We rent welding equipment to small fabrication shops. We want a six-axis TIG welding robot arm that works between two tables, one on each side, and survives rough handling by users who change every few weeks.

1. Carry 6 kg at the tool flange, with its centre of mass up to 100 mm in front of the flange and 80 mm off its axis.
2. Reach 1.4 m from the first, vertical axis to the wrist centre, including when the torch hangs plumb on a seam 800 mm above the floor.
3. Turn at least 150° each way from straight ahead, and make the half turn from table to table within 2 s.
4. Return to a taught point within ±0.1 mm.
5. Tool flange to ISO 9409-1-40-4-M6. It must hold our water-cooled 350 A torch, which has a straight 22 mm barrel and a 32 mm hose pack. Users change the torch with its hose pack on. High-frequency ignition must not track into the arm.
6. Torches get knocked. A knock must stop the robot before anything bends. Running into the end of the swing at full speed must leave the arm fit for work.
7. The arm must not drop when power fails. It must keep its position count through six months in store, unplugged. Users may replace whatever runs flat, but without access to mains voltage.
8. Supply 220 V from our separate control cabinet. Protection IP50.
9. It is bolted to a concrete floor, within 600 mm square. No single lift over 180 kg.
10. 300 units a year.

The maker is a general machine-building shop. Its standard mills can't take the longest pieces; the long-bed mill that can has only a fast spindle, for small cutters and light cuts. It can't heat-treat light alloys.

## Design

## What the seam height does to the layout

The torch tip hangs 321 mm below the wrist centre, so a seam at 800 mm puts the wrist at 1,121 mm. The links are 595 mm from J2 to J3, then 630 mm of forearm set off by 145 mm. J3 to wrist is √(630² + 145²) = 646 mm, and the pair stretches to 1,241 mm from J2, which stands 170 mm ahead of J1.

| Stand | J2 height | Reach at wrist height 1,121 |
|---|---|---|
| Bolted straight to the floor | 452 | 170 + √(1,241² − 669²) = 1,215 mm |
| On a 550 mm pedestal | 1,002 | 170 + √(1,241² − 119²) = 1,405 mm |

The pedestal wins. Its column is 220 mm square tube, 8 mm wall. J2's peak torque and the links' weight tip it with about 1.1 kN m, which costs 0.08 mm at full reach (ML/EI over 514 mm, times 1.41 m).

## One arm blade, not two

A forked upper arm would need a second blade outside the J2 motor cover, 196 mm right of centre, and would block the way the motors come out. A single blade on the left leaves both motors free to slide out to the right. The price is twist: 29 kg beyond J3, 130 mm off the blade's middle, gives 37 N m, which is small: 0.4 MPa in the closed hollow section, and 9 MPa even if the hand holes slit it open all along.

The blade is ductile iron. Taken as a box 92 × 86 mm with 6 mm walls, it lets the stretched flange sag about 0.35 mm; aluminium would more than double that. From the elbow outward the choice reverses. A kilogram at the elbow costs J2 6 N m, so nine more would use up its margin. Those castings are aluminium.

## Torque, axis by axis

Link weights are estimates: upper arm 31 kg, elbow 14, forearm 7, wrist 2. For J2, stretched level: (31 × 0.30 + 14 × 0.62 + 7 × 1.03 + 2 × 1.29 + 6 × 1.47) × 9.81 ≈ 360 N m.

| Axis | Needed at rest, N m | Axis rating, N m | Motor × ratio, N m |
|---|---|---|---|
| J1 | 0 | 400 | 4.8 × 109.5 = 525 |
| J2 | 360 | 412 | 4.8 × 126 = 605 |
| J3 | 100 | 235 | 2.4 × 126 = 302 |
| J4 | 15 | 38 | 0.64 × 80 = 51 |
| J5 | 15 | 22 | 0.32 × 100 = 32 |
| J6 | 4.7 | 7 | 0.32 × 50 = 16 |

Before losses, every motor gives more than its axis is rated for. J1 to J3 use cycloidal reducers with their own main bearings; J4 to J6 use strain-wave units with crossed-roller bearings. All are bought, as are the six servos with spring-applied brakes and absolute encoders.

J1 has to accelerate about 65.5 kg m² (estimated, gears and rotor included). At 400 N m it reaches 169°/s in 0.48 s, so a half turn takes 1.07 + 0.48 = 1.55 s.

## Getting cables past six joints

A motor on the J1 axis would fill the middle. J1 therefore has a hollow reducer, and its motor stands 96 mm to the side, driving through a 22:74 gear pair. The loom twists inside a guide tube with 42 mm bushes. J2 and J3 have solid reducers, so the loom loops past them in outside conduits.

J4 is hollow too, with its motor 59 mm below on a belt. Size 25 is more than the torque asks; the bore for the wrist leads decides it. A J5 motor in line with its reducer would end 163 mm left of centre. Placed in the root of the fork and belted across 126 mm, it stays within the fork's covers, which end at 85 mm. J6 is driven directly.

The hose pack stays outside, tied to a mast on the elbow housing, so it can be changed with the torch.

## Hitting the end of the swing

At full speed the arm carries ½ × 65.5 × 2.95² = 285 J. A fixed dog that gives 1 mm would see an average of 285 kN. Instead, a lug on the turret meets a steel slider between two polyurethane pads, with 32 mm of travel. The estimate, with the drive still pushing at its rated 400 N m, is 350 J in 27 mm at 25 kN. At its peak of 1,000 N m, 30 mm would bring 285 + 1,000 × 0.030 / 0.168 = 464 J, where the pad takes 420 J, so J1's drive must be capped at 400 N m. The stop acts 2° beyond the ±167° range. At 168 mm radius it twists the column with 4.2 kN m, about 6 MPa.

## Knocks and ignition at the torch

A bought shock sensor sits between flange and torch bracket. It yields 8 mm or 10° and opens the safety circuit. From full speed, though, stopping takes 0.48 s again, and the wrist runs on ½ × 2.95 × 0.48 × 1.41 = 1.0 m. With the torch near tables or work, the controller must keep to a speed that stops within the sensor's yield, to be worked out; approaches get slower. The torch is held in an unslit laminate sleeve; its 14 mm skirt and 2 mm wall give the ignition pulse 16 mm to creep. Torch head and cup are no wider than the 22 mm barrel, so the torch goes in from above with its hose pack on; its collet knob and gas hose are fitted afterwards.

## Pieces, materials and processes at 300 a year

| Pieces | Material | Process and what it asks |
|---|---|---|
| Base | Cast iron | Sand casting, one core; draft, milled seats |
| Turret, upper arm | Ductile iron | Cored sand casting; heavy places cored out |
| Elbow housing, forearm, wrist body | A356 | Cored sand casting, T6 at the foundry |
| Covers | A356 | Sand casting; one faced joint |
| Pedestal | S235 | Cut and welded; top faced after welding |
| Connector panel, stop keeper, motor plates | S235 | Laser-cut flat, then drilled or tapped |
| Mast | S235, S355 | Laser-cut foot, sawn bar and tube, welded |
| J4 adapter, J6 motor mount, sensor disc | 6061-T6 | Turned, then drilled |
| Tool flange, flange hub, wrist stub | C45 | Turned, blackened |
| J1 gears | 16MnCr5 | Hobbed, case-hardened |
| Stop slider; pads | 42CrMo4; TPU | Milled; sawn from bar |
| Torch bracket; clamp | 7075-T6; 6061-T6 | Milled |
| Torch sleeve | Insulating laminate | Turned |

Pressure tooling for the castings would not pay at this volume. The upper arm is too long for the standard mills, so its reducer seats are cut on the long-bed machine with light passes.

## Assembly and service

Turret, J1 reducer and base are joined on the bench, and the loom is laid through while the base is open below. The links follow outward with their motors and leads, then covers, mast and torch. The foot has threads for four eyebolts and is located by two pins, so a swapped arm's foot returns to the same place, but for up to ±0.09 mm at full reach from the second pin's 0.04 mm play; taught points must be checked. The wrist leads unplug at both ends of the forearm. Gauge notches or pin holes mark the zero of each axis. The three AA cells sit outside the connector panel under their own lid, away from the 220 V space.

## Check against the brief

| Need | Verdict |
|---|---|
| 1. 6 kg | To be tested; static torque holds by estimated weights on J3 to J6. J2's isn't shown: 360 of 412 N m before mast, hose pack, J3's stops and the elbow loop's guard, which must be added up |
| 2. 1.4 m | Met: 1,411 mm, and 1,405 mm at the seam height |
| 3. 150°, 2 s | 167° met; 1.55 s calculated without the slower approaches, to be tested with them |
| 4. ±0.1 mm | To be tested |
| 5. Flange, torch, ignition | Flange met: 50 h8 rim, 25 H7 recess, 6 H7 pin hole, four M6 on 40 mm. Torch fits the 22 mm bore; how hard the clamp must squeeze the unslit sleeve to grip it is to be worked out. Ignition to be tested |
| 6. Knocks, end stop | Missed for knocks at full speed; slower knocks, and the end stop with J1's drive capped, to be tested |
| 7. Power loss, storage | Brakes on all axes; 2.5 Ah cells at 0.4 mA last 8 months. To be tested |
| 8. 220 V, IP50 | Supply met: 220 V servos, 27 A at peak on 40 A poles; IP50 to be tested |
| 9. 600 mm, 180 kg | Floor plate met at 500 mm; floor space missed: the hose pack's spare length lies coiled up to 498 mm left of J1, where the square ends at 300 and users can trip, so it must hang on the column and still pay out for J1's swing. Arm 150 to 160 kg by estimate before its new stops and guard, to be weighed with them; pedestal 79 kg |
| 10. 300 a year | Processes chosen for it; the long-bed mill's hours for 300 upper arms still have to be added up |

Weak spots:

- The J1 gear pair has 0.2 mm of play, which is ±0.06 mm at full reach when the load reverses. That takes over half of need 4, so the pair must be cut with less play, or taught points always approached from one side.
- The mast, the hose pack, J3's stops and the elbow loop's guard must fit into J2's remaining 50 N m.
- Every motor runs above its 3,000 rpm rated speed at full axis speed, J4 at about 4,000. The suppliers' curves must allow it.
- J2 to J6 have no mechanical stops and rely on encoders and brakes. With a wrong count J2 or J3 can crush someone, so both need padded stops, sized from their energy; these may cost some range, but J3 must still stretch the arm to its 1.4 m.
- The elbow conduit bends to about 70 mm radius, under the usual three diameters. A longer loop would stand further out and catch. But a cracked conduit bares 220 V leads, so the loop must grow until it keeps 3 × 42 = 126 mm radius at every angle of J3, with a guard against catching.
- The turret may hold a shrinkage void under the J1 motor seat, so the first castings get cut open there.

The hung hose pack, the padded stops and the guarded elbow loop still have to go into the model below, the slower approaches and J1's torque cap into the controller, and the cure for J1's gear play into one of the two. I won't release the arm while one is missing.

design.py (build123d, millimetres) builds the pieces and their assembly, and ends with product, the parts list, where each made piece names the folder of its shop programs. Its other words: bodies: what moves as one, the first standing still; joins: how the copies of a body hold; joints: a tree, each at 0 in the pose drawn; couples: gears, screws, belts and cables; cables: drawn only; order: each copy with the way it comes from, and how far; show: about six seconds of the product at work; stands: false if it is held, hung or bolted down; mounted: what a wall, door or bench holds; in_place: wound, tied or threaded where it sits; yearly: how many are made in a year; spec: the ratings, loads, sizes and flows of such a product; turn: leaves its place by turning; drives: what moves each axis; tools: tool points with their payload; unit: two parts of one bought reducer or screw. Part 1 of 5:

FILE: design.py
"""Six-axis TIG welding robot, 1.4 m reach and 6 kg payload, on its pedestal."""
import math
from bisect import bisect
from collections import namedtuple
from functools import cache
from itertools import accumulate

from build123d import *


def across(x, y=0, z=0, way=1):
    """A face that looks sideways (way: -1 left, 1 right)."""
    return Plane((x, y, z), x_dir=(0, way, 0), z_dir=(way, 0, 0))


def along(y, z=0, way=1):
    """A face that looks back (1) or forward (-1)."""
    return Plane((0, y, z), x_dir=(-way, 0, 0), z_dir=(0, way, 0))


def level(z, x=0, y=0, way=1):
    """A face that looks up (1) or down (-1)."""
    return Plane((x, y, z), x_dir=(way, 0, 0), z_dir=(0, 0, way))


def polar(radius, angle):
    return radius * math.cos(math.radians(angle)), radius * math.sin(math.radians(angle))


def ring(circle, count, start=None):
    return [polar(circle / 2, (90 + 180 / count if start is None else start) + k * 360 / count) for k in range(count)]


def grid(xs, ys):
    return [(x, y) for y in ys for x in xs]


def groove(cord):
    """Width and depth for an O-ring: it is squeezed by a quarter, and fills three quarters at most."""
    return round(1.5 * cord, 1), round(0.75 * cord, 1)


def rim_point(face, toward, radius):
    """A place on a round face, with its x pointing outward."""
    return Plane(face.origin + Vector(toward) * radius, x_dir=toward, z_dir=face.z_dir)


UP, DOWN, LEFT, RIGHT, FRONT, BACK = (0, 0, 1), (0, 0, -1), (-1, 0, 0), (1, 0, 0), (0, -1, 0), (0, 1, 0)
Holes = namedtuple("Holes", "face points d depth kind head", defaults=("drill", None))  # kind: drill, tap or ream; head: a counterbore's (d, depth)
Seat = namedtuple("Seat", "face d depth cord ramp", defaults=(0, 0))  # an H7 bore with a lead-in; cord: of an O-ring in a recess round its mouth; ramp: length of the cone that an O-ring slides in on
Servo = namedtuple("Servo", "flange corner lip pilot pilot_high circle screw length shaft shaft_long key key_long plug plug_at")
Cycloidal = namedtuple("Cycloidal", "outer spigot carrier length front back circle count screw out_circle out_screw bore")
StrainWave = namedtuple("StrainWave", "outer nose output front back hub length circle count screw out_circle out_count out_screw bore")
Pulley = namedtuple("Pulley", "teeth pitch bore hub")

PITCH = {3: 0.5, 4: 0.7, 5: 0.8, 6: 1, 8: 1.25, 10: 1.5, 12: 1.75, 16: 1.5, 36: 1.5}
CLEAR = {3: 3.4, 4: 4.5, 5: 5.5, 6: 6.6, 8: 9, 10: 11, 12: 13.5}
CAP_HEAD = {3: (5.5, 2.5), 4: (7, 3), 5: (8.5, 4), 6: (10, 5), 8: (13, 6), 10: (16, 8), 12: (18, 10)}  # ISO 4762: head, key
BUTTON_HEAD = {3: (5.7, 1.65, 2), 4: (7.6, 2.2, 2.5), 5: (9.5, 2.75, 3)}  # ISO 7380: head, height, key
WASHER = {3: (3.2, 7, 0.5), 5: (5.3, 10, 1), 8: (8.4, 16, 1.6), 12: (13, 24, 2.5)}  # ISO 7089
DRAFT = 1.5
SLOPE = math.tan(math.radians(DRAFT))
LEAD_IN = 0.5
RAMP, RAMP_SLOPE = 3, math.tan(math.radians(20))
PLAY = 0.04  # off each pilot's diameter
DOWEL_PRESS = 0.03  # a dowel's fixed end sits in a blind hole from an undersize reamer
DOWEL, DOWEL_LONG, DOWEL_DEEP = 6, 14, 8  # clocks a link on its reducer, and the tool on its flange
DOWEL_LAND, DOWEL_RELIEF = 1.2, 30  # a dowel beside a pilot is a diamond pin: its head bears on two lands in the way of turning, and is relieved toward the pilot
NOTCH, NOTCH_LONG = 4, 5  # an axis is at its zero when a 4 mm gauge enters the notch or pin hole on both sides of the joint

# Axes and links
PEDESTAL_HIGH = 550
SHOULDER_HIGH, SHOULDER_AHEAD = 452, 170
ARM_LONG = 595
ELBOW_OFFSET = 145
FOREARM_LONG = 630
SWING, LEAN, FOLD, BEND, TWIST = 5, 51.5, 41.5, 100, 10  # J1, J2 back from upright, J3 down from square, J5 down, J6

# Pedestal
FLOOR_PLATE, FLOOR_THICK, ANCHOR_SPAN = 500, 16, 450
COLUMN, COLUMN_CORNER = 220, 16
COLUMN_WALL = 8
FOOT, FOOT_CORNER, FOOT_THICK = 370, 35, 17
TOP_THICK = 20
FLOOR_CORNER, TOP_CORNER = 3, 6
EDGE_BEVEL = 0.5  # ground on the cut edges of pedestal and mast that a hand meets
COLUMN_LONG = PEDESTAL_HIGH - FLOOR_THICK - TOP_THICK
VENT = 60
FACING = 2  # the welded pedestal is faced flat under the robot's foot
ANCHORS = [p for p in grid((-ANCHOR_SPAN / 2, 0, ANCHOR_SPAN / 2), (-ANCHOR_SPAN / 2, 0, ANCHOR_SPAN / 2)) if p != (0, 0)]
ANCHOR_HOLE = 16

# Servos with brake and absolute encoder, reducers and belt stages
SERVO_130 = Servo(130, 162, 12, 110, 6, 145, 8, 163, 22, 55, 6, 32, 14, 50)
SERVO_80 = Servo(80, 104, 8, 70, 3, 90, 6, 130, 19, 35, 6, 22, 11, 74)
SERVO_60 = Servo(60, 80, 7, 50, 3, 70, 4, 105, 14, 30, 5, 16, 10, 62)
SERVO_40 = Servo(40, 53, 5, 30, 2.5, 46, 3, 100, 8, 25, 3, 10, 7, 66)  # sold with a 3 mm key in its 8 mm shaft
RV_1 = Cycloidal(222, 182, 160, 64, 24, 46, 206, 8, 10, 118, 10, 89)
RV_2 = Cycloidal(159, 135, 118, 66, 20, 42, 147, 16, 6, 92, 10, 20)
RV_3 = Cycloidal(133, 113, 94, 62, 19, 39, 123, 16, 5, 72, 8, 18)
WAVE_4 = StrainWave(110, 92, 85, 24, 44, 64, 50, 102, 12, 4, 70, 8, 5, 40)
WAVE_5 = StrainWave(79, 63, 38, 15, 23, 48, 29, 71, 6, 4, 27, 6, 5, 20)
WAVE_6 = StrainWave(72, 56, 31, 12, 20, 38, 23, 65, 12, 3, 23, 6, 4, 20)
PULLEY_4A, PULLEY_4B, CENTRES_4 = Pulley(20, 5, 14, 8), Pulley(32, 5, 28, 12), 59.2  # HTD 250-5M
PULLEY_5A, PULLEY_5B, CENTRES_5 = Pulley(32, 3, 8, 7), Pulley(40, 3, 8, 0), 126  # HTD 360-3M
BELT_WIDE, BELT_THICK, PULLEY_WIDE = 9, 1.6, 13
MODULE, PINION_TEETH, WHEEL_TEETH, BACKLASH = 2, 22, 74, 0.1
PINION_LONG, PINION_FACE, PINION_HUB = 45.5, 18, 36
WHEEL_THICK, WHEEL_BORE, WHEEL_Z, CENTRE_GEAR_Z = 15, 80, 254, 210
GEAR_BEARING, GEAR_FLOAT, GEAR_SHOULDER = (60, 78, 10), 0.5, 72  # 6812: the centre gear stands on one in the carrier, and is steadied by one in the turret
O_RING_AT, J4_INPUT_END = 7, 62
CASE_RINGS = {1: 175, 2: 129, 3: 108}  # free bores of the O-rings on the reducers' spigots; their grooves stretch them by 2%
WHEEL_HOLES = Holes(level(WHEEL_THICK), ring(102, 6), CLEAR[5], WHEEL_THICK)
END_WASHER, END_WASHER_THICK = 30, 4

# Base; heights from the underside of its foot
BASE_HIGH, DRUM_LOW, DRUM_TOP = 221, 165, 160
BASE_WALL = 8
DISH, DISH_FLOOR, DISH_UNDER, J1_FACE = 118, 181, 161, 177  # the J1 reducer's well
BOX_HALF, BOX_BACK, BOX_FLOOR, BOX_ROOF, PANEL_Z, PANEL_SILL = 106, 232, 12, 157, 97, 20  # connector box
BOX_STOCK, BOX_DRAFT = 7, 1.2  # as cast, the box stands so far behind the connector face at its foot
BOX_WINDOW, PANEL, PANEL_THICK = (172, 118), (196, 142), 4
CORNER_PAD, BOLT_PAD_TOP, SPOT_FACE = [(104, 116), (178, 116, 5), (178, 178, FOOT_CORNER - 7), (104, 178, 5)], 19, (26, 2)
DATUM_HALF, DATUM_Y = 55, 4 - FOOT / 2
DATUM_NOTCH = [(-DATUM_HALF, DATUM_Y - 30, 11), (DATUM_HALF, DATUM_Y - 30, 11), (DATUM_HALF, DATUM_Y, 11), (-DATUM_HALF, DATUM_Y, 11)]
FOOT_BOLTS = grid((-124, 124), (-160, 160))
FOOT_HOLES = Holes(level(0, way=-1), FOOT_BOLTS, CLEAR[12], BOLT_PAD_TOP)
FOOT_DOWELS = Holes(level(0, way=-1), grid((-170, 170), (80,)), 10, FOOT_THICK, "ream")  # a round dowel centres the foot, and a diamond pin, relieved toward it, clocks it
FOOT_DOWEL_LONG = 30
EYES = grid((-152, 152), (-135, 135))  # the folded arm, 160 kg, is slung from four eyebolts DIN 580 M10, each good for 170 kg at 45 degrees
EYE_THREADS = Holes(level(0, way=-1), EYES, 10, BOLT_PAD_TOP, "tap")  # with the 25 mm collar on its spot face, the 17 mm shank ends 2 mm over the mounting face
FOOT_SEATS = Holes(level(BOLT_PAD_TOP + SPOT_FACE[1]), FOOT_BOLTS + EYES, *SPOT_FACE)
TOP_THREADS = Holes(level(TOP_THICK), FOOT_BOLTS, 12, TOP_THICK, "tap")
TOP_DOWELS = Holes(level(TOP_THICK), FOOT_DOWELS.points, FOOT_DOWELS.d - DOWEL_PRESS, 14, "ream")
J1_OUT_SEAT = Seat(level(DISH_FLOOR), RV_1.carrier, DISH_FLOOR - J1_FACE)
J1_OUT_HOLES = Holes(level(DISH_UNDER, way=-1), ring(RV_1.out_circle, 9), CLEAR[10], J1_FACE - DISH_UNDER)
J1_DOWEL = Holes(level(J1_FACE), [(0, RV_1.out_circle / 2)], DOWEL - DOWEL_PRESS / 2, DOWEL_DEEP, "ream")  # grey iron bears less of a press
DRAIN_ANGLE, DRAIN_RADIUS, DRAIN_Z, DRAIN_RING = 10, 50, 169.5, (10, 2)  # the old grease leaves under the J1 reducer, and through a rib to the outside
DRAIN_PORT = Holes(level(J1_FACE), [polar(DRAIN_RADIUS, DRAIN_ANGLE)], 8, J1_FACE - DRAIN_Z, head=(14, groove(DRAIN_RING[1])[1]))
DRAIN_THREAD = Holes(Plane(Rot(0, 0, DRAIN_ANGLE) * across(DRUM_TOP + 2, 0, DRAIN_Z).location), [(0, 0)], 10, 14, "tap")
DRAIN = Holes(DRAIN_THREAD.face, [(0, 0)], 8.5, DRUM_TOP + 7 - DRAIN_RADIUS)
TUBE_1, TUBE_1_BORE, TUBE_1_FLANGE, TUBE_1_LIP, TUBE_1_LONG = 52, 46, 77, 5, 136  # cable guide
TUBE_1_RING, TUBE_1_CORD, TUBE_1_GROOVE = 49.5, 1.5, 28  # seals the tube in the reducer's bore
TUBE_1_SEAT = Seat(level(DISH_UNDER, way=-1), TUBE_1, J1_FACE - DISH_UNDER)
TUBE_1_THREADS = Holes(TUBE_1_SEAT.face, ring(65, 4), 5, 9, "tap")
TUBE_1_HOLES = Holes(level(-TUBE_1_LIP, way=-1), TUBE_1_THREADS.points, CLEAR[5], TUBE_1_LIP)
TUBE_BUSH = (42, 53, 16, 2)  # bore, flange, length, lip: keeps the loom off the steel at each end of the tube
PANEL_THREADS = Holes(along(BOX_BACK, PANEL_Z), grid((-92, 27, 92), (-65, 65)), 4, 8, "tap")
LOOM_CLIP, CLIP_WIDE, CLIP_THICK, CLIP_TAB, CLIP_REACH, POST_LONG = 38, 15, 3, 2, 28, 80  # a clip on a post holds the loom on each side of J1
BASE_POST = Holes(TUBE_1_SEAT.face, [(CLIP_REACH, -62)], 6, 10, "tap")
BASE_EARTH = Holes(TUBE_1_SEAT.face, [polar(66, angle) for angle in (90, 50, 130)], 4, 8, "tap")  # from the power socket, to the panel, and up the arm
SITE_EARTH = Holes(along(BOX_BACK), [(-44, 186)], 8, 12, "tap")  # for the cell's bonding strap

# J1 stop: 2 degrees past each end of the range the turret's lug meets the dog of a slider, which lies between two pads in a trough of the base.
# At full speed the stretched arm with its payload (50 kg m2) and the gears and rotor (15.5) bring 285 J, and the drive at its rated torque adds 65 J on the way.
# A pad takes these 350 J in 27 mm, at 25 kN, and 420 J in 30 mm, at 27 kN; the slider has 32 mm of travel
STOP_FLOOR = level(167, 0, 187)
SLIDER, SLIDER_WEB, SLIDER_CAP, SLIDER_PLAY = (112, 50, 8), 18, 15, 0.4  # a T: the web stands between the pads, and the cap over them keeps it from tipping
DOG, DOG_HIGH = [(-30, -25), (-12, -25), (-10, -9), (-32, -9)], 75
BUFFER, BUFFER_WIDE, BUFFER_HIGH, BUFFER_PRELOAD = 80, 28, 38, 1
TROUGH, TROUGH_DEEP = (SLIDER_WEB + 2 * (BUFFER - BUFFER_PRELOAD), SLIDER[1] + SLIDER_PLAY, SLIDER[2]), BASE_HIGH - STOP_FLOOR.origin.Z
SLIDER_TOP = TROUGH_DEEP - SLIDER_PLAY
KEEPER, KEEPER_THICK = (-92, 92, 181, BOX_BACK, 4), 12
STOP_THREADS = Holes(level(BASE_HIGH), grid(range(-75, 76, 30), (BOX_BACK - 10,)), 8, 22, "tap")
KEEPER_HOLES = Holes(level(KEEPER_THICK), STOP_THREADS.points, CLEAR[8], KEEPER_THICK)

# Connector panel; the encoder cells lie on its outside, under a lid of their own
SOCKETS, SOCKET_CUTOUT, SOCKET_FLANGE = grid((-31.5,), (-34, 34)), (86, 35), (113, 43)  # heavy-duty size 16B, their levers turned away from each other
SOCKET_SCREWS, SOCKET_DEEP = grid((-51.5, 51.5), (-16, 16)), 12
BOARD, BOARD_THICK, BOARD_AT, BOARD_SCREWS, BOARD_LIFT = (50, 44), 1.6, (49, 34), grid((-20, 20), (-17, 17)), 8
HOLDER, HOLDER_AT, HOLDER_SCREWS, CELL_PITCH = (50, 57, 12.5), (61, 8), [(0, -32), (0, 32)], 15.5
SPOUT, SPOUT_Y, SPOUT_LONG = 7.5, -20, 6  # takes the holder's two leads through the panel
BATTERY_LID, BATTERY_LID_SCREWS = (54, 76, 18.5), [(-31.5, 0), (31.5, 0)]
BOARD_IN, BOARD_OUT, HEADER_PITCH = (-6, -12), (8, 12), 2.5  # JST XH
LUG_LONG, LUG_THICK, LUG_BARREL, TOOTHED_WASHER = 14, 1, 6.5, (4.3, 8, 0.5)
PANEL_EARTH = Holes(level(0, way=-1), [(0, 0)], 4, PANEL_THICK, "tap")
SOCKET_TAPS, BOARD_TAPS, HOLDER_TAPS, BATTERY_LID_TAPS, SENSOR_TAP = PANEL_TAPS = [
    Holes(level(PANEL_THICK), [(x + u, y + v) for x, y in places for u, v in pattern], d, PANEL_THICK, "tap")
    for places, pattern, d in ((SOCKETS, SOCKET_SCREWS, 4), ([BOARD_AT], BOARD_SCREWS, 3), ([HOLDER_AT], HOLDER_SCREWS, 3), ([HOLDER_AT], BATTERY_LID_SCREWS, 3), ([HOLDER_AT], [(0, -55)], 16))]

# Turret; heights from the underside of the foot
TURRET_UNDER, RIM_TOP, NECK_LOW, NECK_TOP, DECK = J1_FACE + RV_1.back, 272, 149, 143, 343
TURRET_WALL = 8
BARREL, BARREL_LEFT, BARREL_RIGHT, BARREL_END = 97, -61, 122, 92
LUG = (-2, 44, -174, 248)  # stop lug: left, right, front, top
SADDLE = [(262, 60, 136, -80, 60, 2.5, 0), (290, 66, 148, -90, 80, 2.5, 0), (320, 76, 168, -100, 100, 2.6, 0), (350, 88, 202, -105, 110, 2.8, 0), (375, 98, 224, -105, 114, 3, 0), (405, 104, 236, -105, 114, 3, 0)]
SADDLE_BLEND = 9
J1_MOTOR_ANGLE = 75
J1_MOTOR = polar(MODULE * (PINION_TEETH + WHEEL_TEETH) / 2, J1_MOTOR_ANGLE)
J1_MOTOR_Z, GEAR_ROOF, SEAL_Z, SEAL_ROOM, PINION_ROOM = 308, 278, 294, 70, 56
POD, POD_TOP, HATCH = (-68, 118, -56, 186), 347, (-48, 98, -40, 166)  # motor well: left, right, front, back
HOOD_HIGH, HOOD_LIP, COVER_WALL = 133, 5, 4
J2_MOTOR_X, J2_FACE = 18, BARREL_LEFT - RV_2.back
J2_AXIS = across(0, -SHOULDER_AHEAD, SHOULDER_HIGH)
J1_CASE_SEAT = Seat(level(TURRET_UNDER, way=-1), RV_1.spigot, 16, ramp=RAMP)
J1_CASE_THREADS = Holes(J1_CASE_SEAT.face, ring(RV_1.circle, RV_1.count, 37.5), 10, 17, "tap")
J1_MOTOR_SEAT = Seat(level(J1_MOTOR_Z, *J1_MOTOR), SERVO_130.pilot, 7, 2)
J1_MOTOR_THREADS = Holes(J1_MOTOR_SEAT.face, ring(SERVO_130.circle, 4), 8, 15, "tap")
J1_SEAL_SEAT = Seat(level(SEAL_Z), 68, 8)
J1_GEAR_SEAT = Seat(level(GEAR_ROOF - 6, way=-1), *GEAR_BEARING[1:])
J1_GREASE = Holes(level(SEAL_Z), [(-42, 26), (72, 4)], 10, SEAL_Z - GEAR_ROOF, "tap")  # grease inlet, and the air bleed for the first filling
NIPPLE_ANGLE = 140
J1_NIPPLE = Holes(Plane(Rot(0, 0, NIPPLE_ANGLE) * across(146, 0, 322).location), [(0, 0)], 10, 11, "tap")  # a tube joins it to the inlet
DECK_SEAT = Holes(level(DECK - 1), [polar(130, NIPPLE_ANGLE + 4)], 12, 2.5)
DECK_THREAD = Holes(DECK_SEAT.face.offset(-DECK_SEAT.depth), DECK_SEAT.points, 6, 7, "tap")  # for a user's hose bracket; a screw blanks it
TURRET_POST = Holes(level(POD_TOP), [(32, -28)], 6, 14, "tap")
J2_CASE_SEAT = Seat(across(BARREL_LEFT, -SHOULDER_AHEAD, SHOULDER_HIGH, -1), RV_2.spigot, 23, ramp=RAMP)
J2_CASE_THREADS = Holes(J2_CASE_SEAT.face, ring(RV_2.circle, RV_2.count), 6, 15, "tap")
J2_MOTOR_SEAT = Seat(J2_AXIS.offset(J2_MOTOR_X), SERVO_130.pilot, 14, 2)
J2_MOTOR_THREADS = Holes(J2_MOTOR_SEAT.face, ring(SERVO_130.circle, 4), 8, 15, "tap")
J2_BOSS, J2_BOSS_DEEP, J1_WELL_DEEP = 20, 24, 15  # both motor walls are cored out, and keep their full depth only round the screws
J2_VENT = Holes(Plane(Pos(-22, -SHOULDER_AHEAD, SHOULDER_HIGH) * Rot(-45, 0, 0)).offset(BARREL), [(0, 0)], 8, 14, "tap")  # grease outlet
SHOULDER_THREADS = Holes(J2_AXIS.offset(BARREL_RIGHT), ring(168, 4, 0), 5, 10, "tap")
HOOD_THREADS = Holes(level(POD_TOP), grid((POD[0] + 7, POD[1] - 7), (-10, 70, 150)), 4, 9, "tap")
TURRET_OUTLET = Holes(across(-DRUM_TOP, 0, 312, -1), [(0, 0)], 36, 28, "tap")
SHOULDER_COVER_HIGH, SCALLOP_FLOOR = 74, 8

# Upper arm; z runs from J2 to J3, and "out" is the distance to the left of the robot's middle
ARM_PARTING = 116
ARM_WALL = 6
# z, inner face, ledge, outer face, half width, half width of the spine
ARM_ROWS = [(30, 66, 122, 155, 86, 72), (110, 70, 123, 157, 75, 60), (200, 78, 129, 164, 65, 50), (300, 89, 138, 175, 61, 46), (400, 99, 147, 185, 61, 46), (490, 105, 153, 189, 66, 49), (570, 106, 155, 189, 76, 55)]
ARM_ROOM = (102, 516)
Hub = namedtuple("Hub", "z radius boss inner ledge step outer recess floor face")
J3_FACE = -102 - RV_3.back
LOW_HUB = Hub(0, 96, 84, 62.5, 119, 134, 160, 71, 120, -J2_FACE)
TOP_HUB = Hub(ARM_LONG, 83, 64, 103.5, 158, 176, 194, 55, 156, -J3_FACE)
HUB_PILOT, HUB_RING, HUB_CORD = 5, 50, 2  # the O-ring keeps the grease from the screw holes
GATE_FLAT = level(3.2 - LOW_HUB.radius, way=-1)
HUB_SEATS = [Seat(across(HUB_PILOT - h.face, 0, h.z), rv.carrier, HUB_PILOT) for h, rv in ((LOW_HUB, RV_2), (TOP_HUB, RV_3))]
HUB_HOLES = [Holes(across(-h.floor, 0, h.z, -1), ring(rv.out_circle, 9), CLEAR[rv.out_screw], h.floor - h.face) for h, rv in ((LOW_HUB, RV_2), (TOP_HUB, RV_3))]
HUB_GREASE = [Holes(h.face.offset(-1), [(0, 0)], 10, h.depth - 2.5, "tap") for h in HUB_HOLES]
HUB_DOWELS = [Holes(across(-h.face, 0, h.z), [(0, rv.out_circle / 2)], DOWEL - DOWEL_PRESS, DOWEL_DEEP, "ream") for h, rv in ((LOW_HUB, RV_2), (TOP_HUB, RV_3))]
ARM_INLET = Seat(Plane(across(-166, 0, 124, -1).location * Rot(0, 0, 25)), 32, 20)
INLET_PAD = (66, 56)
INLET_THREADS = Holes(ARM_INLET.face, grid((-27, 27), (-21, 21)), 5, 7.5, "tap")
ARM_OUTLET = Holes(across(-195, 0, 494, -1), [(0, 0)], 36, 16, "tap")
CONDUIT, CONDUIT_BOSS, FITTING_LONG, FITTING_BEND = 42, 54, 32, 31
FITTING_BORE, CONDUIT_SOCKET, GROMMET, GROMMET_LONG = 30, 20, 34, 10
CORRUGATION, CORRUGATION_ROOT = 4, 39  # pitch and diameter of the grooves in which a fitting locks the conduit
HAND_HOLE, HAND_PAD, HAND_LID_THICK = 52, 78, 2
HAND_THREADS = [Holes(across(-out, 0, z), ring(65, 4), 4, 7, "tap") for out, z in ((70, 190), (96, 445))]
ARM_EARTH = Holes(across(-148, 0, HAND_THREADS[0].face.origin.Z), [(8, 0), (-8, 0)], 4, 8, "tap")  # on a boss that faces the lower hand hole

# Elbow housing; from J3, with the forearm toward -y
DRUM, DRUM_LEFT, DRUM_RIGHT, ELBOW_COVER_HIGH = 81, J3_FACE + RV_3.back, 78, 30
HEAD_HALF, HEAD_FRONT, HEAD_BACK, HEAD_CORNER, REAR_COVER_HIGH = 62, -86, 95, 22, 42
HEAD_TOP, HEAD_CHIN, HEAD_BELLY = ELBOW_OFFSET + HEAD_HALF, ELBOW_OFFSET - HEAD_HALF, 40
WEB_HALF, HEAD_BLEND, NOSE, NOSE_FRONT = 40, 5, 60.5, -96
ELBOW_WALL = 7
REAR_HATCH = (-50, 50, 52, 190)
J3_MOTOR_X, J4_FACE, J4_WALL, LEDGE_Y, J4_PASSAGE = -34, -114, -56, -18, 80
J4_MOTOR_Z = ELBOW_OFFSET - CENTRES_4
J3_CASE_SEAT = Seat(across(DRUM_LEFT, way=-1), RV_3.spigot, 18, ramp=RAMP)
J3_CASE_THREADS = Holes(J3_CASE_SEAT.face, ring(RV_3.circle, RV_3.count), 5, 12, "tap")
J3_MOTOR_SEAT = Seat(across(J3_MOTOR_X), SERVO_80.pilot, 20, 1.5)
J3_MOTOR_THREADS = Holes(J3_MOTOR_SEAT.face, ring(SERVO_80.circle, 4), 6, 14, "tap")
J3_MOTOR_PAD = (82, 82, 10)
J3_HUB, J3_WEB = 57, 9  # the motor wall is cored out to a web beyond this radius
FIXTURE_THREADS = Holes(across(J3_MOTOR_X - 2), ring(96, 4, 0), 8, J3_MOTOR_SEAT.depth - 2, "tap")  # hold the casting while J3 is bored, and are plugged afterwards
J3_VENT = Holes(along(DRUM - 1), [(69, 0)], 8, 10, "tap")  # grease outlet
ELBOW_THREADS = Holes(across(DRUM_RIGHT), ring(142, 4), 4, 9, "tap")
J4_CASE_SEAT = Seat(along(NOSE_FRONT, ELBOW_OFFSET, -1), WAVE_4.outer, J4_FACE + WAVE_4.back - NOSE_FRONT)
J4_CASE_THREADS = Holes(J4_CASE_SEAT.face.offset(-J4_CASE_SEAT.depth), ring(WAVE_4.circle, WAVE_4.count), 4, 10.5, "tap")
J4_PLATE_THREADS = Holes(along(LEDGE_Y, J4_MOTOR_Z), grid((-41, 41), (14, 36)), 5, 11, "tap")
REAR_THREADS = Holes(along(HEAD_BACK), grid((-55.5, 55.5), (76, 171)), 4, 9, "tap")
ELBOW_BLOCK_THREADS = Holes(along(HEAD_BACK, REAR_HATCH[3] + 6), [(-16, 0), (16, 0)], 3, 7, "tap")  # under the rear cover
ELBOW_EARTH = Holes(ELBOW_BLOCK_THREADS.face, [(44, -1), (-44, -1)], 4, 8, "tap")
SIDE_PAD = (74, 84)
INLET_BOSS, INLET_BOSS_LONG = 46, 13  # the side pad is cored out from behind, but for this boss round the thread
FEED_RIB = 16  # leads the melt from the J4 wall to the ledges
ELBOW_INLET = Holes(across(-76, 50, 150, -1), [(0, 0)], 36, INLET_BOSS_LONG + 2, "tap")
MAST_Y = -53
MAST_PAD = (-46, 44, MAST_Y - 25, MAST_Y + 25)
MAST_THREADS = Holes(level(HEAD_TOP + 3), grid((-2, 30), (MAST_Y,)), 8, 18, "tap")
J4_PLATE_THICK, J5_PLATE_THICK, TENSION = 6, 4, 3  # slotted motor plates

# Forearm; from the point of J4 above J3
ADAPTER_BACK, FLANGE_BACK, FLANGE_FRONT, FLANGE = NOSE_FRONT - 1, -126, -136, 61
CHEEK, CHEEK_IN, CHEEK_OUT, FORK_ROOT = 56, 39, 62, 96 - FOREARM_LONG
# distance ahead, top, underside, left, right, fullness, parting
FOREARM_ROWS = [(130, -46, 46, -46, 46, 2, 0), (210, -46, 46, -46, 46, 2.1, 0), (300, -47, 47, -48, 48, 2.5, 0), (365, -48, 49, -53, 53, 3, 0), (420, -49, 58, -68, 68, 4.5, 0), (490, -50, 57, -84, 84, 6, 0), (560, -52, 54, -88, 88, 6, 0), (FOREARM_LONG, -53, 53, -88, 88, 6, 0)]
FOREARM_ROOM = [(120, -38, 38, -38, 38, 2, 0), (210, -40, 40, -40, 40, 2.1, 0), (300, -41, 41, -41, 41, 2.5, 0), (365, -42, 43, -46, 46, 3, 0), (420, -43, 51, -55, 55, 4.5, 0), (475, -43, 51, -41, 41, 5, 0), (528, -44, 49, -41, 41, 5, 0)]
POCKET_FLOOR, POCKET, POCKET_HALF, POCKET_BACK = 49, 41, 34, 166  # belt and cable pockets, from J5
MOTOR_WINDOW = (102, 162, -22, 22)
RELIEF = Plane((0, FORK_ROOT, -41), x_dir=RIGHT, z_dir=(0, -1, -1))  # the lower edge of the fork's root is bevelled where the J6 index swings in
RELIEF_WIDE, RELIEF_LONG, RELIEF_WALL = 24, 22, 6
SIDE_COVER, SIDE_COVER_HALF, SIDE_COVER_BACK, SIDE_COVER_LIP = 52, 44, 180, 4
BULGE, BULGE_HALF, BULGE_BACK, BULGE_HIGH, BULGE_STEP = 34, 26, 151, 23, 42
J5_FACE = -34
FLANGE_SEAT = Seat(along(FLANGE_BACK), 84, 4)
FLANGE_HOLES = Holes(FLANGE_SEAT.face, ring(109, 12), CLEAR[5], FLANGE_BACK - FLANGE_FRONT)
J5_CASE_SEAT = Seat(across(-POCKET_FLOOR, -FOREARM_LONG, 0, -1), WAVE_5.nose, POCKET_FLOOR - CHEEK_IN)
J5_CASE_THREADS = Holes(J5_CASE_SEAT.face, ring(WAVE_5.circle, WAVE_5.count), 4, J5_CASE_SEAT.depth, "tap")
J5_PLATE_THREADS = Holes(across(-POCKET_FLOOR, CENTRES_5 - FOREARM_LONG, 0, -1), grid((-12, 12), (-27, 27)), 3, 11, "tap")
BEARING, BEARING_FLOAT = (50, 65, 7), 0.3  # 6810; its outer ring floats, since the J5 reducer locates the wrist
BEARING_SEAT = Seat(across(POCKET_FLOOR, -FOREARM_LONG), BEARING[1], BEARING[2] + 2 * BEARING_FLOAT)
RETAINER, RETAINER_BORE, RETAINER_THICK = 80, 61, 2
RETAINER_THREADS = Holes(BEARING_SEAT.face, ring(72.5, 4), 3, 7, "tap")
FOREARM_EARTH = Holes(BEARING_SEAT.face, [(121, 29)], 4, 11, "tap")
SIDE_SCREWS = [polar(47, 150), polar(47, 210), (20, 45), (20, -45), (140, 39.5), (140, -39.5), (173, 0)]
SIDE_THREADS = [Holes(across(way * CHEEK_OUT, -FOREARM_LONG, 0, way), [(way * u, v) for u, v in SIDE_SCREWS], 3, 7, "tap") for way in (-1, 1)]
ADAPTER_LONG, ADAPTER_FLOOR = ADAPTER_BACK - FLANGE_BACK, J4_FACE - FLANGE_BACK
ADAPTER_HOLES = Holes(level(3), ring(WAVE_4.out_circle, WAVE_4.out_count), CLEAR[5], ADAPTER_FLOOR + 3, head=(9.5, 7))
ADAPTER_THREADS = Holes(level(0), FLANGE_HOLES.points, 5, 12, "tap")
ADAPTER_DOWEL = Holes(level(0), [(0, -53)], DOWEL - DOWEL_PRESS, DOWEL_DEEP, "ream")
FLANGE_DOWEL = Holes(FLANGE_SEAT.face, ADAPTER_DOWEL.points, DOWEL, 6.5, "ream")
TUBE_4, TUBE_4_BORE, TUBE_4_FLANGE, TUBE_4_LIP, TUBE_4_LONG = 26, 21, 48, 4, 108  # cable guide
TUBE_4_THREADS = Holes(level(3), ring(38, 3), 3, 8, "tap")
TUBE_4_HOLES = Holes(level(-TUBE_4_LIP, way=-1), TUBE_4_THREADS.points, CLEAR[3], TUBE_4_LIP)

# Wrist; from the crossing of J5 and J6, with the tool toward -z
WRIST_HALF, WRIST_DEEP, WRIST_TOP, WRIST_UNDER, WRIST_DISC, CAP_HIGH = 36, 43, 30, -75, 51, 27
WRIST_ROOM, WRIST_WEB = 28, -26
J6_MOTOR_Z, J6_FACE = -66, -108
J5_OUT_SEAT = Seat(across(-WRIST_HALF, way=-1), WAVE_5.output, WRIST_HALF + J5_FACE)
J5_OUT_HOLES = Holes(across(J5_FACE, way=-1), ring(WAVE_5.out_circle, WAVE_5.out_count), CLEAR[WAVE_5.out_screw], WRIST_WEB - J5_FACE)
STUB_SEAT = Seat(across(WRIST_HALF), 37, WRIST_HALF - WRIST_ROOM)
STUB_THREADS = Holes(STUB_SEAT.face, ring(43.5, 4), 3, STUB_SEAT.depth, "tap")
STUB_LONG, STUB_BORE, STUB_COLLAR = POCKET_FLOOR - WRIST_HALF - BEARING_FLOAT, 29, 54
STUB_JOURNAL = BEARING[0] + 0.01  # k5, ground
STUB_PLAY = 0.3  # the bearing centres the stub on the reducer's axis before its screws are tightened
STUB_HOLES = Holes(level(STUB_LONG), STUB_THREADS.points, CLEAR[3], STUB_LONG)
J6_SEAT = Seat(level(WRIST_UNDER, way=-1), 56, 15)
J6_THREADS = Holes(J6_SEAT.face, ring(WAVE_6.circle, WAVE_6.count), 3, 10, "tap")
CAP_THREADS = Holes(level(WRIST_TOP), grid((-28, 28), (-36, 36)), 3, 8, "tap")
MOUNT_THICK, MOUNT_SPIGOT = WRIST_UNDER - J6_FACE - WAVE_6.back, J6_MOTOR_Z - WRIST_UNDER
MOUNT_HOLES = Holes(level(-MOUNT_THICK, way=-1), J6_THREADS.points, CLEAR[3], MOUNT_THICK)
MOUNT_THREADS = Holes(level(MOUNT_SPIGOT), ring(SERVO_40.circle, 4), 3, 8, "tap")

# Tool flange ISO 9409-1-40-4-M6: rim 50 h8, recess 25 H7, pin hole 6 H7. It sits in a hub that takes the reducer's screws. Shock sensor, holder and torch
TOOL_FLANGE, TOOL_THICK, TOOL_RECESS, TOOL_CIRCLE, RIM_FREE = 50, 8, 25, 40, 6
TOOL_HUB, HUB_TOP, HUB_LIP = 54, 16, 1.5
TOOL_Z = J6_FACE - HUB_TOP
TOOL_THREADS = Holes(level(0, way=-1), ring(TOOL_CIRCLE, 4), 6, TOOL_THICK, "tap")
TOOL_DOWEL = Holes(level(0, way=-1), [(0, TOOL_CIRCLE / 2)], DOWEL, TOOL_THICK, "ream")
TOOL_HOLES = Holes(level(0, way=-1), ring(38, 4, 180)[:3], CLEAR[4], TOOL_THICK, head=(7.5, 4.5))
TOOL_HUB_THREADS = Holes(level(TOOL_THICK, way=-1), TOOL_HOLES.points, 4, HUB_TOP + HUB_LIP - TOOL_THICK, "tap")
TOOL_HUB_HOLES = Holes(TOOL_HUB_THREADS.face, ring(WAVE_6.out_circle, WAVE_6.out_count), CLEAR[WAVE_6.out_screw], HUB_TOP - TOOL_THICK, head=(7.5, 4.2))
SENSOR, DISC_THICK, SENSOR_LONG, SENSOR_NOSE, NOSE_LONG, NOSE_FLAT = 64, 16, 50, 38, 27, 15
SENSOR_GAP = 9  # between housing and bracket: the nose yields 8 mm along its axis, or 10 degrees to any side
DISC_HOLES = Holes(level(0, way=-1), TOOL_THREADS.points, CLEAR[6], DISC_THICK, head=(11, 7.5))
DISC_THREADS = Holes(level(0, way=-1), ring(54, 4, 15), 4, 10, "tap")
DISC_DOWEL = Holes(level(DISC_THICK), TOOL_DOWEL.points, DOWEL - DOWEL_PRESS, DOWEL_DEEP, "ream")
SENSOR_Z = TOOL_Z - DISC_THICK
BRACKET_HALF = (NOSE_LONG - SENSOR_GAP) / 2
BRACKET_Z = SENSOR_Z - SENSOR_LONG - SENSOR_GAP - BRACKET_HALF
TORCH_AHEAD, TORCH, TORCH_TOP, CUP_TOP, CUP_END, TORCH_TIP = 92, 22, -138, -280, -315, -321  # head and cup are no wider than the barrel, so the torch goes in from above with its hose pack on
CLAMP_TOP, CLAMP_HIGH, CLAMP_HALF, CLAMP_FRONT, CLAMP_BACK, SLIT = -210, 37, 18, -27, 22, 2
SLEEVE, SLEEVE_COLLAR, COLLAR_HIGH, SKIRT = 26, 36, 15, 14  # closed all round; collar and skirt give the ignition pulse 16 mm or more to creep
COLLAR_SCREW = 8  # two plastic screws hold the torch's height until the clamp is shut
COLLAR_THREADS = [Holes(Plane(Rot(0, 0, angle) * across((TORCH - PLAY) / 2 + COLLAR_SCREW, 0, COLLAR_HIGH / 2).location), [(0, 0)], 4, COLLAR_SCREW + 0.5, "tap") for angle in (180, 270)]
BRACKET_WIDE, BRACKET_WEB, TONGUE_LONG = 26, 8, 16
TONGUE_LEFT, TONGUE_RIGHT = BRACKET_WEB - BRACKET_WIDE / 2, 2 * BRACKET_WEB - BRACKET_WIDE / 2
NOSE_SCREWS = grid((-0.5, 8.5), (-4.5, 4.5))

# Zero notches, with the turret facing forward, the upper arm upright, the forearm level and the tool straight down
BASE_NOTCH = rim_point(level(BASE_HIGH), RIGHT, DRUM_TOP - 2)
TURRET_NOTCHES = [rim_point(J1_CASE_SEAT.face, RIGHT, DRUM_TOP - 2), rim_point(J2_CASE_SEAT.face, BACK, BARREL - 5)]
ARM_NOTCHES = [rim_point(across(-h.inner, 0, h.z), BACK, radius) for h, radius in ((LOW_HUB, BARREL - 5), (TOP_HUB, DRUM - 4))]
ELBOW_NOTCHES = [rim_point(J3_CASE_SEAT.face, BACK, DRUM - 4), rim_point(J4_CASE_SEAT.face, RIGHT, NOSE - 1)]
ADAPTER_NOTCH = rim_point(level(-ADAPTER_LONG, way=-1), RIGHT, NOSE - 1)
CHEEK_PIN_HOLE = Holes(SIDE_THREADS[1].face, [(-46, 0)], NOTCH, CHEEK_OUT - CHEEK_IN, "ream")
WRIST_PIN_HOLE = Holes(STUB_SEAT.face, CHEEK_PIN_HOLE.points, NOTCH, NOTCH_LONG, "ream")
HUB_NOTCHES = [rim_point(level(HUB_TOP + HUB_LIP), (*polar(1, angle), 0), TOOL_HUB / 2 - 2) for angle in (90, 250)]  # for the gauge, and a sight mark in front
INDEX_FACE, INDEX_THICK, INDEX_HEAD, INDEX_WIDE = along(WRIST_DEEP - 4, WRIST_UNDER), 4, (40, 10), 10  # a finger reaches from the wrist past the J6 reducer, and guides the gauge into the hub
INDEX_THREADS = Holes(INDEX_FACE, grid((-15, 15), (INDEX_HEAD[1] / 2,)), 3, 7, "tap")
INDEX_HOLES = Holes(level(INDEX_THICK), INDEX_THREADS.points, CLEAR[3], INDEX_THICK)
INDEX_PIN_HOLE = Holes(level(INDEX_THICK), [(0, J6_FACE + HUB_LIP - NOTCH_LONG / 2 - WRIST_UNDER)], NOTCH, INDEX_THICK, "ream")

# Cable mast: the boom lies on a riser, and runs askew so that the post stands over the forearm's axis
MAST_TUBE, MAST_FRONT, MAST_LONG, MAST_SKEW, MAST_HIGH, MAST_FOOT = 20, -403, 520, 4, 124, 12
RISER_LONG, RISER_HIGH = 40, 20
MAST_WALL = 2
MAST_HOLES = Holes(level(MAST_FOOT), MAST_THREADS.points, CLEAR[8], MAST_FOOT)
MAST_Z = MAST_THREADS.face.origin.Z + MAST_FOOT + RISER_HIGH + MAST_TUBE / 2

# Hose pack, placed from the mast's corner, and loom
HOSE, HOSE_BAND, TIES = 32, 42, (320, 200)
TIE_WIDE, TIE_THICK = 4.8, 1.2
PLUG, PLUG_LONG = 44, 60
HOSE_Z, CLIP_Z = (MAST_TUBE + HOSE) / 2, MAST_HIGH + HOSE / 2 + 3
COIL_AT, COIL_RADIUS, COIL_RISE, COIL_TURNS = (-322, 190), 160, 30, 3
# Leads of flexing grade. Power: 4 x 2.5, 4 x 1 and 4 x 0.5 mm2, each with 2 x 0.5 for the brake. Encoder: 3 x 2 x 0.14, shielded. The 100 W servos' own leads: 6 x 0.25
THICK_LEAD, MIDDLE_LEAD, THIN_LEAD, ENCODER_LEAD, EARTH_WIRE, FLYING_LEAD = 11, 8, 7, 6, 5, 5
POWER, ENCODER, LEAD_BEND = 0, 1, 3.1  # a lead is bent to so many diameters
LANE_CIRCLE, LANE_LEADS = 20, (ENCODER_LEAD, THIN_LEAD, ENCODER_LEAD, ENCODER_LEAD, THIN_LEAD, ENCODER_LEAD, THIN_LEAD, EARTH_WIRE)
LANES = ring(LANE_CIRCLE, len(LANE_LEADS))  # these lie round the J3 power lead
ARM_LANE, TURRET_LANES = (0, 5.7), [(5.6, -12.3), (13.5, -5.5), (-5.6, -12.3), (-13.5, -5.5)]  # in the J1 tube: that bundle, and the leads of J1 and J2
# J2's plugs sit on its encoder can, outside the barrel's mouth: angle, the side that the lead comes from, and the plug's length, width and height
REAR_PLUGS, REAR_PLUG_AT, REAR_PLUG_OUT, REAR_MOUTH, REAR_GLAND = [(73, 1, 27, 24, 18), (161, -1, 22, 20, 15)], 145, 59, 12, 9
# At each end of the forearm's loom a block holds four couplers of the 3 mm pitch, two-row kind (Micro-Fit 3.0): J5 power, J5 encoder, J6 power, J6 encoder.
# Power has 6 poles and the encoder 8, so neither plug enters the other's coupler. Their frame is on the mating face, with the plug toward +y and its latch up
COUPLER_WIDE, COUPLER_HIGH, COUPLER_LONG, COUPLER_EAR, COUPLER_WALL = (10, 13), 7, 17, 2, 0.8
PLUG_NOSE, PLUG_GRIP, PLUG_HIGH, BOOT, LATCH_WIDE, BARB, PLUG_PLAY = 6, 8, 8.3, 9, 3.4, 0.5, 0.15
BLOCK_WAYS, BLOCK_HALF, BLOCK_WALL, BLOCK_TOP = (-25.5, -8, 9.5, 27), 37, (-8.4, -6), 6.5
BLOCK_LIFT, BLOCK_FOOT, BLOCK_AT, BLOCK_SCREWS = 6, 2, 85, grid((-17.5, 17.5), (-14,))  # the wrist's block stands in the right pocket, so far behind J5
WRIST_BLOCK_THREADS = Holes(across(POCKET_FLOOR, BLOCK_AT - FOREARM_LONG), [(y, x) for x, y in BLOCK_SCREWS], 3, POCKET_FLOOR - CHEEK_IN, "tap")
BLOCK_DROP, BLOCK_SUNK, BLOCK_EAR = 14, 8, 3  # the elbow's block hangs in the hatch, under its screws

# The links' frames
BASE = Pos(0, 0, PEDESTAL_HIGH)
TURRET = BASE * Rot(0, 0, SWING)
ARM = TURRET * Pos(0, -SHOULDER_AHEAD, SHOULDER_HIGH) * Rot(-LEAN, 0, 0)
ELBOW = ARM * Pos(0, 0, ARM_LONG) * Rot(FOLD, 0, 0)
FOREARM = ELBOW * Pos(0, 0, ELBOW_OFFSET)
WRIST = FOREARM * Pos(0, -FOREARM_LONG, 0) * Rot(BEND - 90, 0, 0)
TOOL = WRIST * Rot(0, 0, TWIST)


# ---------------------------------------------------------------- features

CUT = Mode.SUBTRACT


def outline(points):
    """A sketch through corners (x, y) or (x, y, radius)."""
    if sum(a[0] * b[1] - b[0] * a[1] for a, b in zip(points, [*points[1:], points[0]])) < 0:
        points = points[::-1]
    with BuildSketch(mode=Mode.PRIVATE) as sketch:
        Polygon(*[p[:2] for p in points], align=None)
        for x, y, radius in (p for p in points if len(p) > 2 and p[2]):
            fillet(sketch.vertices().sort_by_distance((x, y, 0))[0], radius)
    return sketch.sketch


def oblong(x0, x1, y0, y1, radius=0):
    return [(x0, y0, radius), (x1, y0, radius), (x1, y1, radius), (x0, y1, radius)]


def centred(wide, high, radius=0):
    return oblong(-wide / 2, wide / 2, -high / 2, high / 2, radius)


def drafted(x0, x1, y0, y1, radius=0, slope=SLOPE):
    """An oblong that narrows to both sides of the parting at x = 0."""
    return [(x0, y0 - x0 * slope, radius), (0, y0), (x1, y0 + x1 * slope, radius), (x1, y1 - x1 * slope, radius), (0, y1), (x0, y1 + x0 * slope, radius)]


def teardrop(radius, half, back, corner):
    """A circle with a tail that runs along +x and narrows to a half width."""
    lean = math.degrees(math.atan2(half, back) + math.acos(radius / math.hypot(back, half)))
    with BuildSketch(mode=Mode.PRIVATE) as sketch:
        with BuildLine():
            ThreePointArc(polar(radius, lean), (-radius, 0), polar(radius, -lean))
            Polyline(polar(radius, -lean), (back, -half), (back, half), polar(radius, lean))
        make_face()
        fillet(sketch.vertices().group_by(Axis.X)[-1], corner)
    return sketch.sketch


def pad(shape, face, high, taper=0, mode=Mode.ADD):
    """Extrudes corners or a sketch from a face; a negative height goes into it."""
    sketch = outline(shape) if isinstance(shape, list) else shape
    return extrude(face * sketch, abs(high), dir=face.z_dir * math.copysign(1, high), taper=taper, mode=mode)


def turned(points, face=Plane.XY, mode=Mode.ADD):
    """Revolves corners (radius, height over the face) about the face's normal."""
    return revolve(face * (Plane.XZ * outline(points)), Axis(face.origin, face.z_dir), mode=mode)


def rod(d, low, high, face=Plane.XY, mode=Mode.ADD, bore=0):
    return turned(oblong(bore / 2, d / 2, low, high), face, mode)


def spots(holes, lift=0):
    return [holes.face.location * Pos(x, y, lift) for x, y in holes.points]


def drill_depth(holes):
    return holes.depth + (2.5 * PITCH[holes.d] if holes.kind == "tap" else 0.6)

def drill(*patterns):
    """Cuts hole patterns; the drill runs on below a thread or a reamed length."""
    cutters = []
    for holes in patterns:
        r = holes.d / 2
        wall = [(holes.head[0] / 2, 0), (holes.head[0] / 2, -holes.head[1]), (r, -holes.head[1])] if holes.head else [(r, 0)]
        wall.append((r, -holes.depth))
        if holes.kind == "tap":
            core = r - PITCH[holes.d] / 2
            wall += [(core, -holes.depth), (core, -drill_depth(holes))]
        if holes.kind == "ream":
            wall += [(r - 0.1, -holes.depth), (r - 0.1, -drill_depth(holes))]
        one = turned([(0, 0), *wall, (0, wall[-1][1])], mode=Mode.PRIVATE)
        cutters += [place * one for place in spots(holes)]
    add(cutters, mode=CUT)


def bore(*seats):
    cutters = []
    for seat in seats:
        r, (wide, deep) = seat.d / 2, groove(seat.cord)
        recess = [(r + wide, 0), (r + wide, -deep)] if seat.cord else []
        mouth = [(r + seat.ramp * RAMP_SLOPE, 0), (r, -seat.ramp)] if seat.ramp else [(r + LEAD_IN, -deep), (r, -deep - LEAD_IN)]
        cutters.append(turned([(0, 0), *recess, *mouth, (r, -seat.depth), (0, -seat.depth)], seat.face, Mode.PRIVATE))
    add(cutters, mode=CUT)


def notch(*places):
    for place in places:
        with BuildSketch(place, mode=Mode.PRIVATE) as slot:
            with Locations((NOTCH, 0)):
                SlotCenterToCenter(2 * NOTCH, NOTCH)
        extrude(slot.sketch, -NOTCH_LONG, mode=CUT)


def trim(face, size=800):
    """Takes off all that stands over a face."""
    pad(centred(size, size), face, 200, mode=CUT)


def section(x, y0, y1, z0, z1, n, mid, slope):
    """A link's outline across X. n: 2 an ellipse, 6 nearly square. Both halves lean in from the parting at mid."""
    y, half, edges = (y0 + y1) / 2, (y1 - y0) / 2, []
    for high in (z1 - mid, z0 - mid):
        lean = min(slope * abs(high), 0.6 * half)
        turns = [k * math.pi / 400 for k in range(401)]
        rise = [abs(math.sin(t)) ** (2 / n) if 0 < k < 400 else 0 for k, t in enumerate(turns)]
        fine = [Vector(x, y + (half - lean * r) * math.copysign(abs(math.cos(t)) ** (2 / n), math.cos(t)), mid + high * r) for t, r in zip(turns, rise)]
        run = [0, *accumulate((b - a).length for a, b in zip(fine, fine[1:]))]
        marks = [(bisect(run, s := run[-1] * k / 12) - 1, s) for k in range(1, 12)]
        points = [fine[0], *(fine[i] + (fine[i + 1] - fine[i]) * ((s - run[i]) / (run[i + 1] - run[i])) for i, s in marks), fine[-1]]
        ways = [Vector(0, -lean, way * high).normalized() * (run[-1] / 12) for way in (1, -1)]
        edges.append(Edge.make_spline(points, ways, parameters=list(range(13)), scale=False))
    return Wire(edges)


def even(rows, count):
    """Rows at even steps, on curves through the given ones that never overshoot them."""
    steps = [math.hypot(b[0] - a[0], max(abs(v - u) for u, v in zip(a[1:5], b[1:5]))) for a, b in zip(rows, rows[1:])]
    rates = [[(v - u) / h for u, v in zip(a, b)] for a, b, h in zip(rows, rows[1:], steps)]
    slopes = [rates[0], *([2 * p * q / (p + q) if p * q > 0 else 0 for p, q in zip(a, b)] for a, b in zip(rates, rates[1:])), rates[-1]]
    out = []
    for i in range(count):
        s, k = i * sum(steps) / (count - 1), 0
        while k < len(steps) - 1 and s > steps[k]:
            s, k = s - steps[k], k + 1
        t, h = s / steps[k], steps[k]
        out.append([(1 + 2 * t) * (1 - t) ** 2 * a + t * (1 - t) ** 2 * h * p + t * t * (3 - 2 * t) * b + t * t * (t - 1) * h * q for a, b, p, q in zip(rows[k], rows[k + 1], slopes[k], slopes[k + 1])])
    return out


def body(rows, at, wall=0):
    """A smooth solid through rows (x, y0, y1, z0, z1, n, mid) along the X of at; with wall, the room inside it."""
    rows = [(x, y0 + wall, y1 - wall, z0 + wall, z1 - wall, n, mid) for x, y0, y1, z0, z1, n, mid in rows]
    return Solid.make_loft([at * section(*row, 1.5 * SLOPE) for row in even(rows, max(20, round((rows[-1][0] - rows[0][0]) / 15)))])


UPWARD = Plane((0, 0, 0), x_dir=(0, 0, 1), z_dir=(1, 0, 0))
FORWARD = Plane((0, 0, 0), x_dir=(0, -1, 0), z_dir=(1, 0, 0))


# ---------------------------------------------------------------- pedestal

def make_floor_plate():
    with BuildPart() as plate:
        with BuildSketch():
            RectangleRounded(FLOOR_PLATE, FLOOR_PLATE, FLOOR_CORNER)
            with Locations(*ANCHORS):
                Circle(ANCHOR_HOLE / 2, mode=CUT)
        extrude(amount=FLOOR_THICK)
        chamfer(plate.faces().sort_by(Axis.Z)[-1].outer_wire().edges(), EDGE_BEVEL)
    return plate.part


def make_column():
    with BuildPart() as column:
        with BuildSketch():
            RectangleRounded(COLUMN, COLUMN, COLUMN_CORNER)
            RectangleRounded(COLUMN - 2 * COLUMN_WALL, COLUMN - 2 * COLUMN_WALL, COLUMN_CORNER - COLUMN_WALL, mode=CUT)
        extrude(amount=COLUMN_LONG)
    return column.part


def make_top_plate():
    with BuildPart() as plate:
        with BuildSketch():
            RectangleRounded(FOOT, FOOT, TOP_CORNER)
            Circle(VENT / 2, mode=CUT)
        extrude(amount=TOP_THICK)
        chamfer(plate.faces().sort_by(Axis.Z)[0].outer_wire().edges(), EDGE_BEVEL)
        drill(TOP_THREADS, TOP_DOWELS)
    return plate.part


# ---------------------------------------------------------------- cast links
# Each link is its skin less its room. stock is the metal that the foundry leaves on the faces that are machined.

def base_skin(stock=0):
    top, box = BASE_HIGH + stock, oblong(-BOX_HALF, BOX_HALF, 60, BOX_BACK + BOX_STOCK, 8)
    with BuildPart() as skin:
        pad(centred(FOOT, FOOT, FOOT_CORNER), level(0), FOOT_THICK, taper=2)
        fillet(skin.edges().group_by(Axis.Z)[-1], 3)
        if stock:
            pad(centred(FOOT, FOOT, FOOT_CORNER), level(0, way=-1), stock, taper=2)
            pad(box, level(0, way=-1), stock, taper=2)
        turned([(0, 10), (DRUM_LOW + 12, 10), (DRUM_LOW + 12, FOOT_THICK - 1), (DRUM_LOW, FOOT_THICK + 1, 8), (DRUM_TOP - stock * SLOPE, top), (0, top)])
        pad(box, level(0), top, taper=BOX_DRAFT)  # connector box
        pad(centred(TROUGH[0] - 2 * stock, TROUGH[1] - 2 * stock, TROUGH[2]), STOP_FLOOR.offset(TROUGH_DEEP + stock), -TROUGH_DEEP, DRAFT if stock else 0, CUT)
        for u, v in grid((-1, 1), (-1, 1)):
            pad([(u * x, v * y, *r) for x, y, *r in CORNER_PAD], level(FOOT_THICK - 1), BOLT_PAD_TOP + SPOT_FACE[1] - FOOT_THICK + 1, taper=3)
        turned([(0, DISH_FLOOR + stock), (DISH - 30, DISH_FLOOR + stock), (DISH - 29, DISH_FLOOR - 3), (DISH - 1.5, DISH_FLOOR - 3, 4), (DISH, BASE_HIGH + 5), (0, BASE_HIGH + 5)], mode=CUT)
    return skin.part


def base_room(stock=0):
    roof = BASE_HIGH - 10
    with BuildPart() as room:
        turned([(0, -10), (DRUM_LOW - BASE_WALL, -10), (DRUM_TOP - BASE_WALL, roof, 6), (0, roof)])
        for back, low, high in ((FOOT / 2 - 10, -10, BOX_ROOF), (BOX_BACK - 13, BOX_FLOOR, BOX_ROOF), (DRUM_TOP - 10, BOX_FLOOR, roof)):
            pad(oblong(12 - BOX_HALF, BOX_HALF - 12, 60, back, 8), level(low), high - low)
        turned([(0, DISH_UNDER - stock), (72, DISH_UNDER - stock), (72, DISH_UNDER + 1), (90, DISH_FLOOR - 15), (DISH + 7, DISH_FLOOR - 15, 8), (DISH + 8, BASE_HIGH), (0, BASE_HIGH)], mode=CUT)
        pad(oblong(70, DRUM_LOW, -10, 10), Plane(Pos(0, 0, DRAIN_Z - 8) * Rot(0, 0, DRAIN_ANGLE)), 18, mode=CUT)  # rib round the grease drain
        pad(centred(*BOX_WINDOW, 8), along(BOX_BACK - 30, PANEL_Z), 45)
    return room.part


def make_base():
    with BuildPart() as base:
        add(base_skin())
        add(base_room(), mode=CUT)
        pad(oblong(-BOX_HALF - 2, BOX_HALF + 2, PANEL_SILL, BASE_HIGH + 5), along(BOX_BACK), 20, mode=CUT)  # face for the connector panel
        pad(DATUM_NOTCH, level(0), FOOT_THICK, mode=CUT)
        bore(J1_OUT_SEAT, TUBE_1_SEAT)
        drill(FOOT_SEATS, DRAIN_PORT, DRAIN_THREAD)
        drill(FOOT_HOLES, FOOT_DOWELS, EYE_THREADS, J1_OUT_HOLES, J1_DOWEL, TUBE_1_THREADS, BASE_POST, BASE_EARTH, SITE_EARTH, PANEL_THREADS, STOP_THREADS)
        turned([(0, 0), (DRAIN.d / 2, 0), (DRAIN.d / 2, -drill_depth(DRAIN)), (0, -drill_depth(DRAIN) - 0.3 * DRAIN.d)], DRAIN.face, CUT)
        notch(BASE_NOTCH)
    return base.part


def turret_skin(stock=0):
    left, right, front, back = POD
    with BuildPart() as shoulder:
        turned([(0, 2 * BARREL_LEFT), (BARREL - 4, 2 * BARREL_LEFT), (BARREL, 0), (BARREL - 1.5, 60), (BARREL_END, BARREL_RIGHT + stock), (0, BARREL_RIGHT + stock)], J2_AXIS)
        add(body(SADDLE, UPWARD))
        fillet(shoulder.edges(Select.NEW), SADDLE_BLEND)
        trim(across(BARREL_LEFT + 4, 0, DECK, -1))
        turned([(0, BARREL_LEFT - stock), (BARREL - 2.5, BARREL_LEFT - stock), (BARREL - 2.3, BARREL_LEFT + 6), (0, BARREL_LEFT + 6)], J2_AXIS)
    with BuildPart() as skin:
        turned([(0, TURRET_UNDER - stock), (DRUM_TOP, TURRET_UNDER - stock), (DRUM_TOP, RIM_TOP, 4), (NECK_LOW, RIM_TOP + 4, 5), (NECK_TOP, DECK + 5), (0, DECK + 5)])
        pad(drafted(-200, 200, 100, DECK), along(200, way=-1), 400, mode=Mode.INTERSECT)
        loft([level(z) * outline(drafted(LUG[0], LUG[1], y, -140, 1.5, 2 * SLOPE)) for z, y in ((TURRET_UNDER - stock, LUG[2]), (LUG[3] - 6, LUG[2]), (LUG[3] + 10, -150))], ruled=True)
        loft([level(z) * outline(drafted(left, right, front, y, 34, 2 * SLOPE)) for z, y in ((236, 105), (290, back + 4), (POD_TOP + stock, back + 4))], ruled=True)
        turned([(0, -26), (CONDUIT_BOSS / 2, -26), (CONDUIT_BOSS / 2 - 1, stock), (0, stock)], TURRET_OUTLET.face)
        add(shoulder.part)
    return skin.part
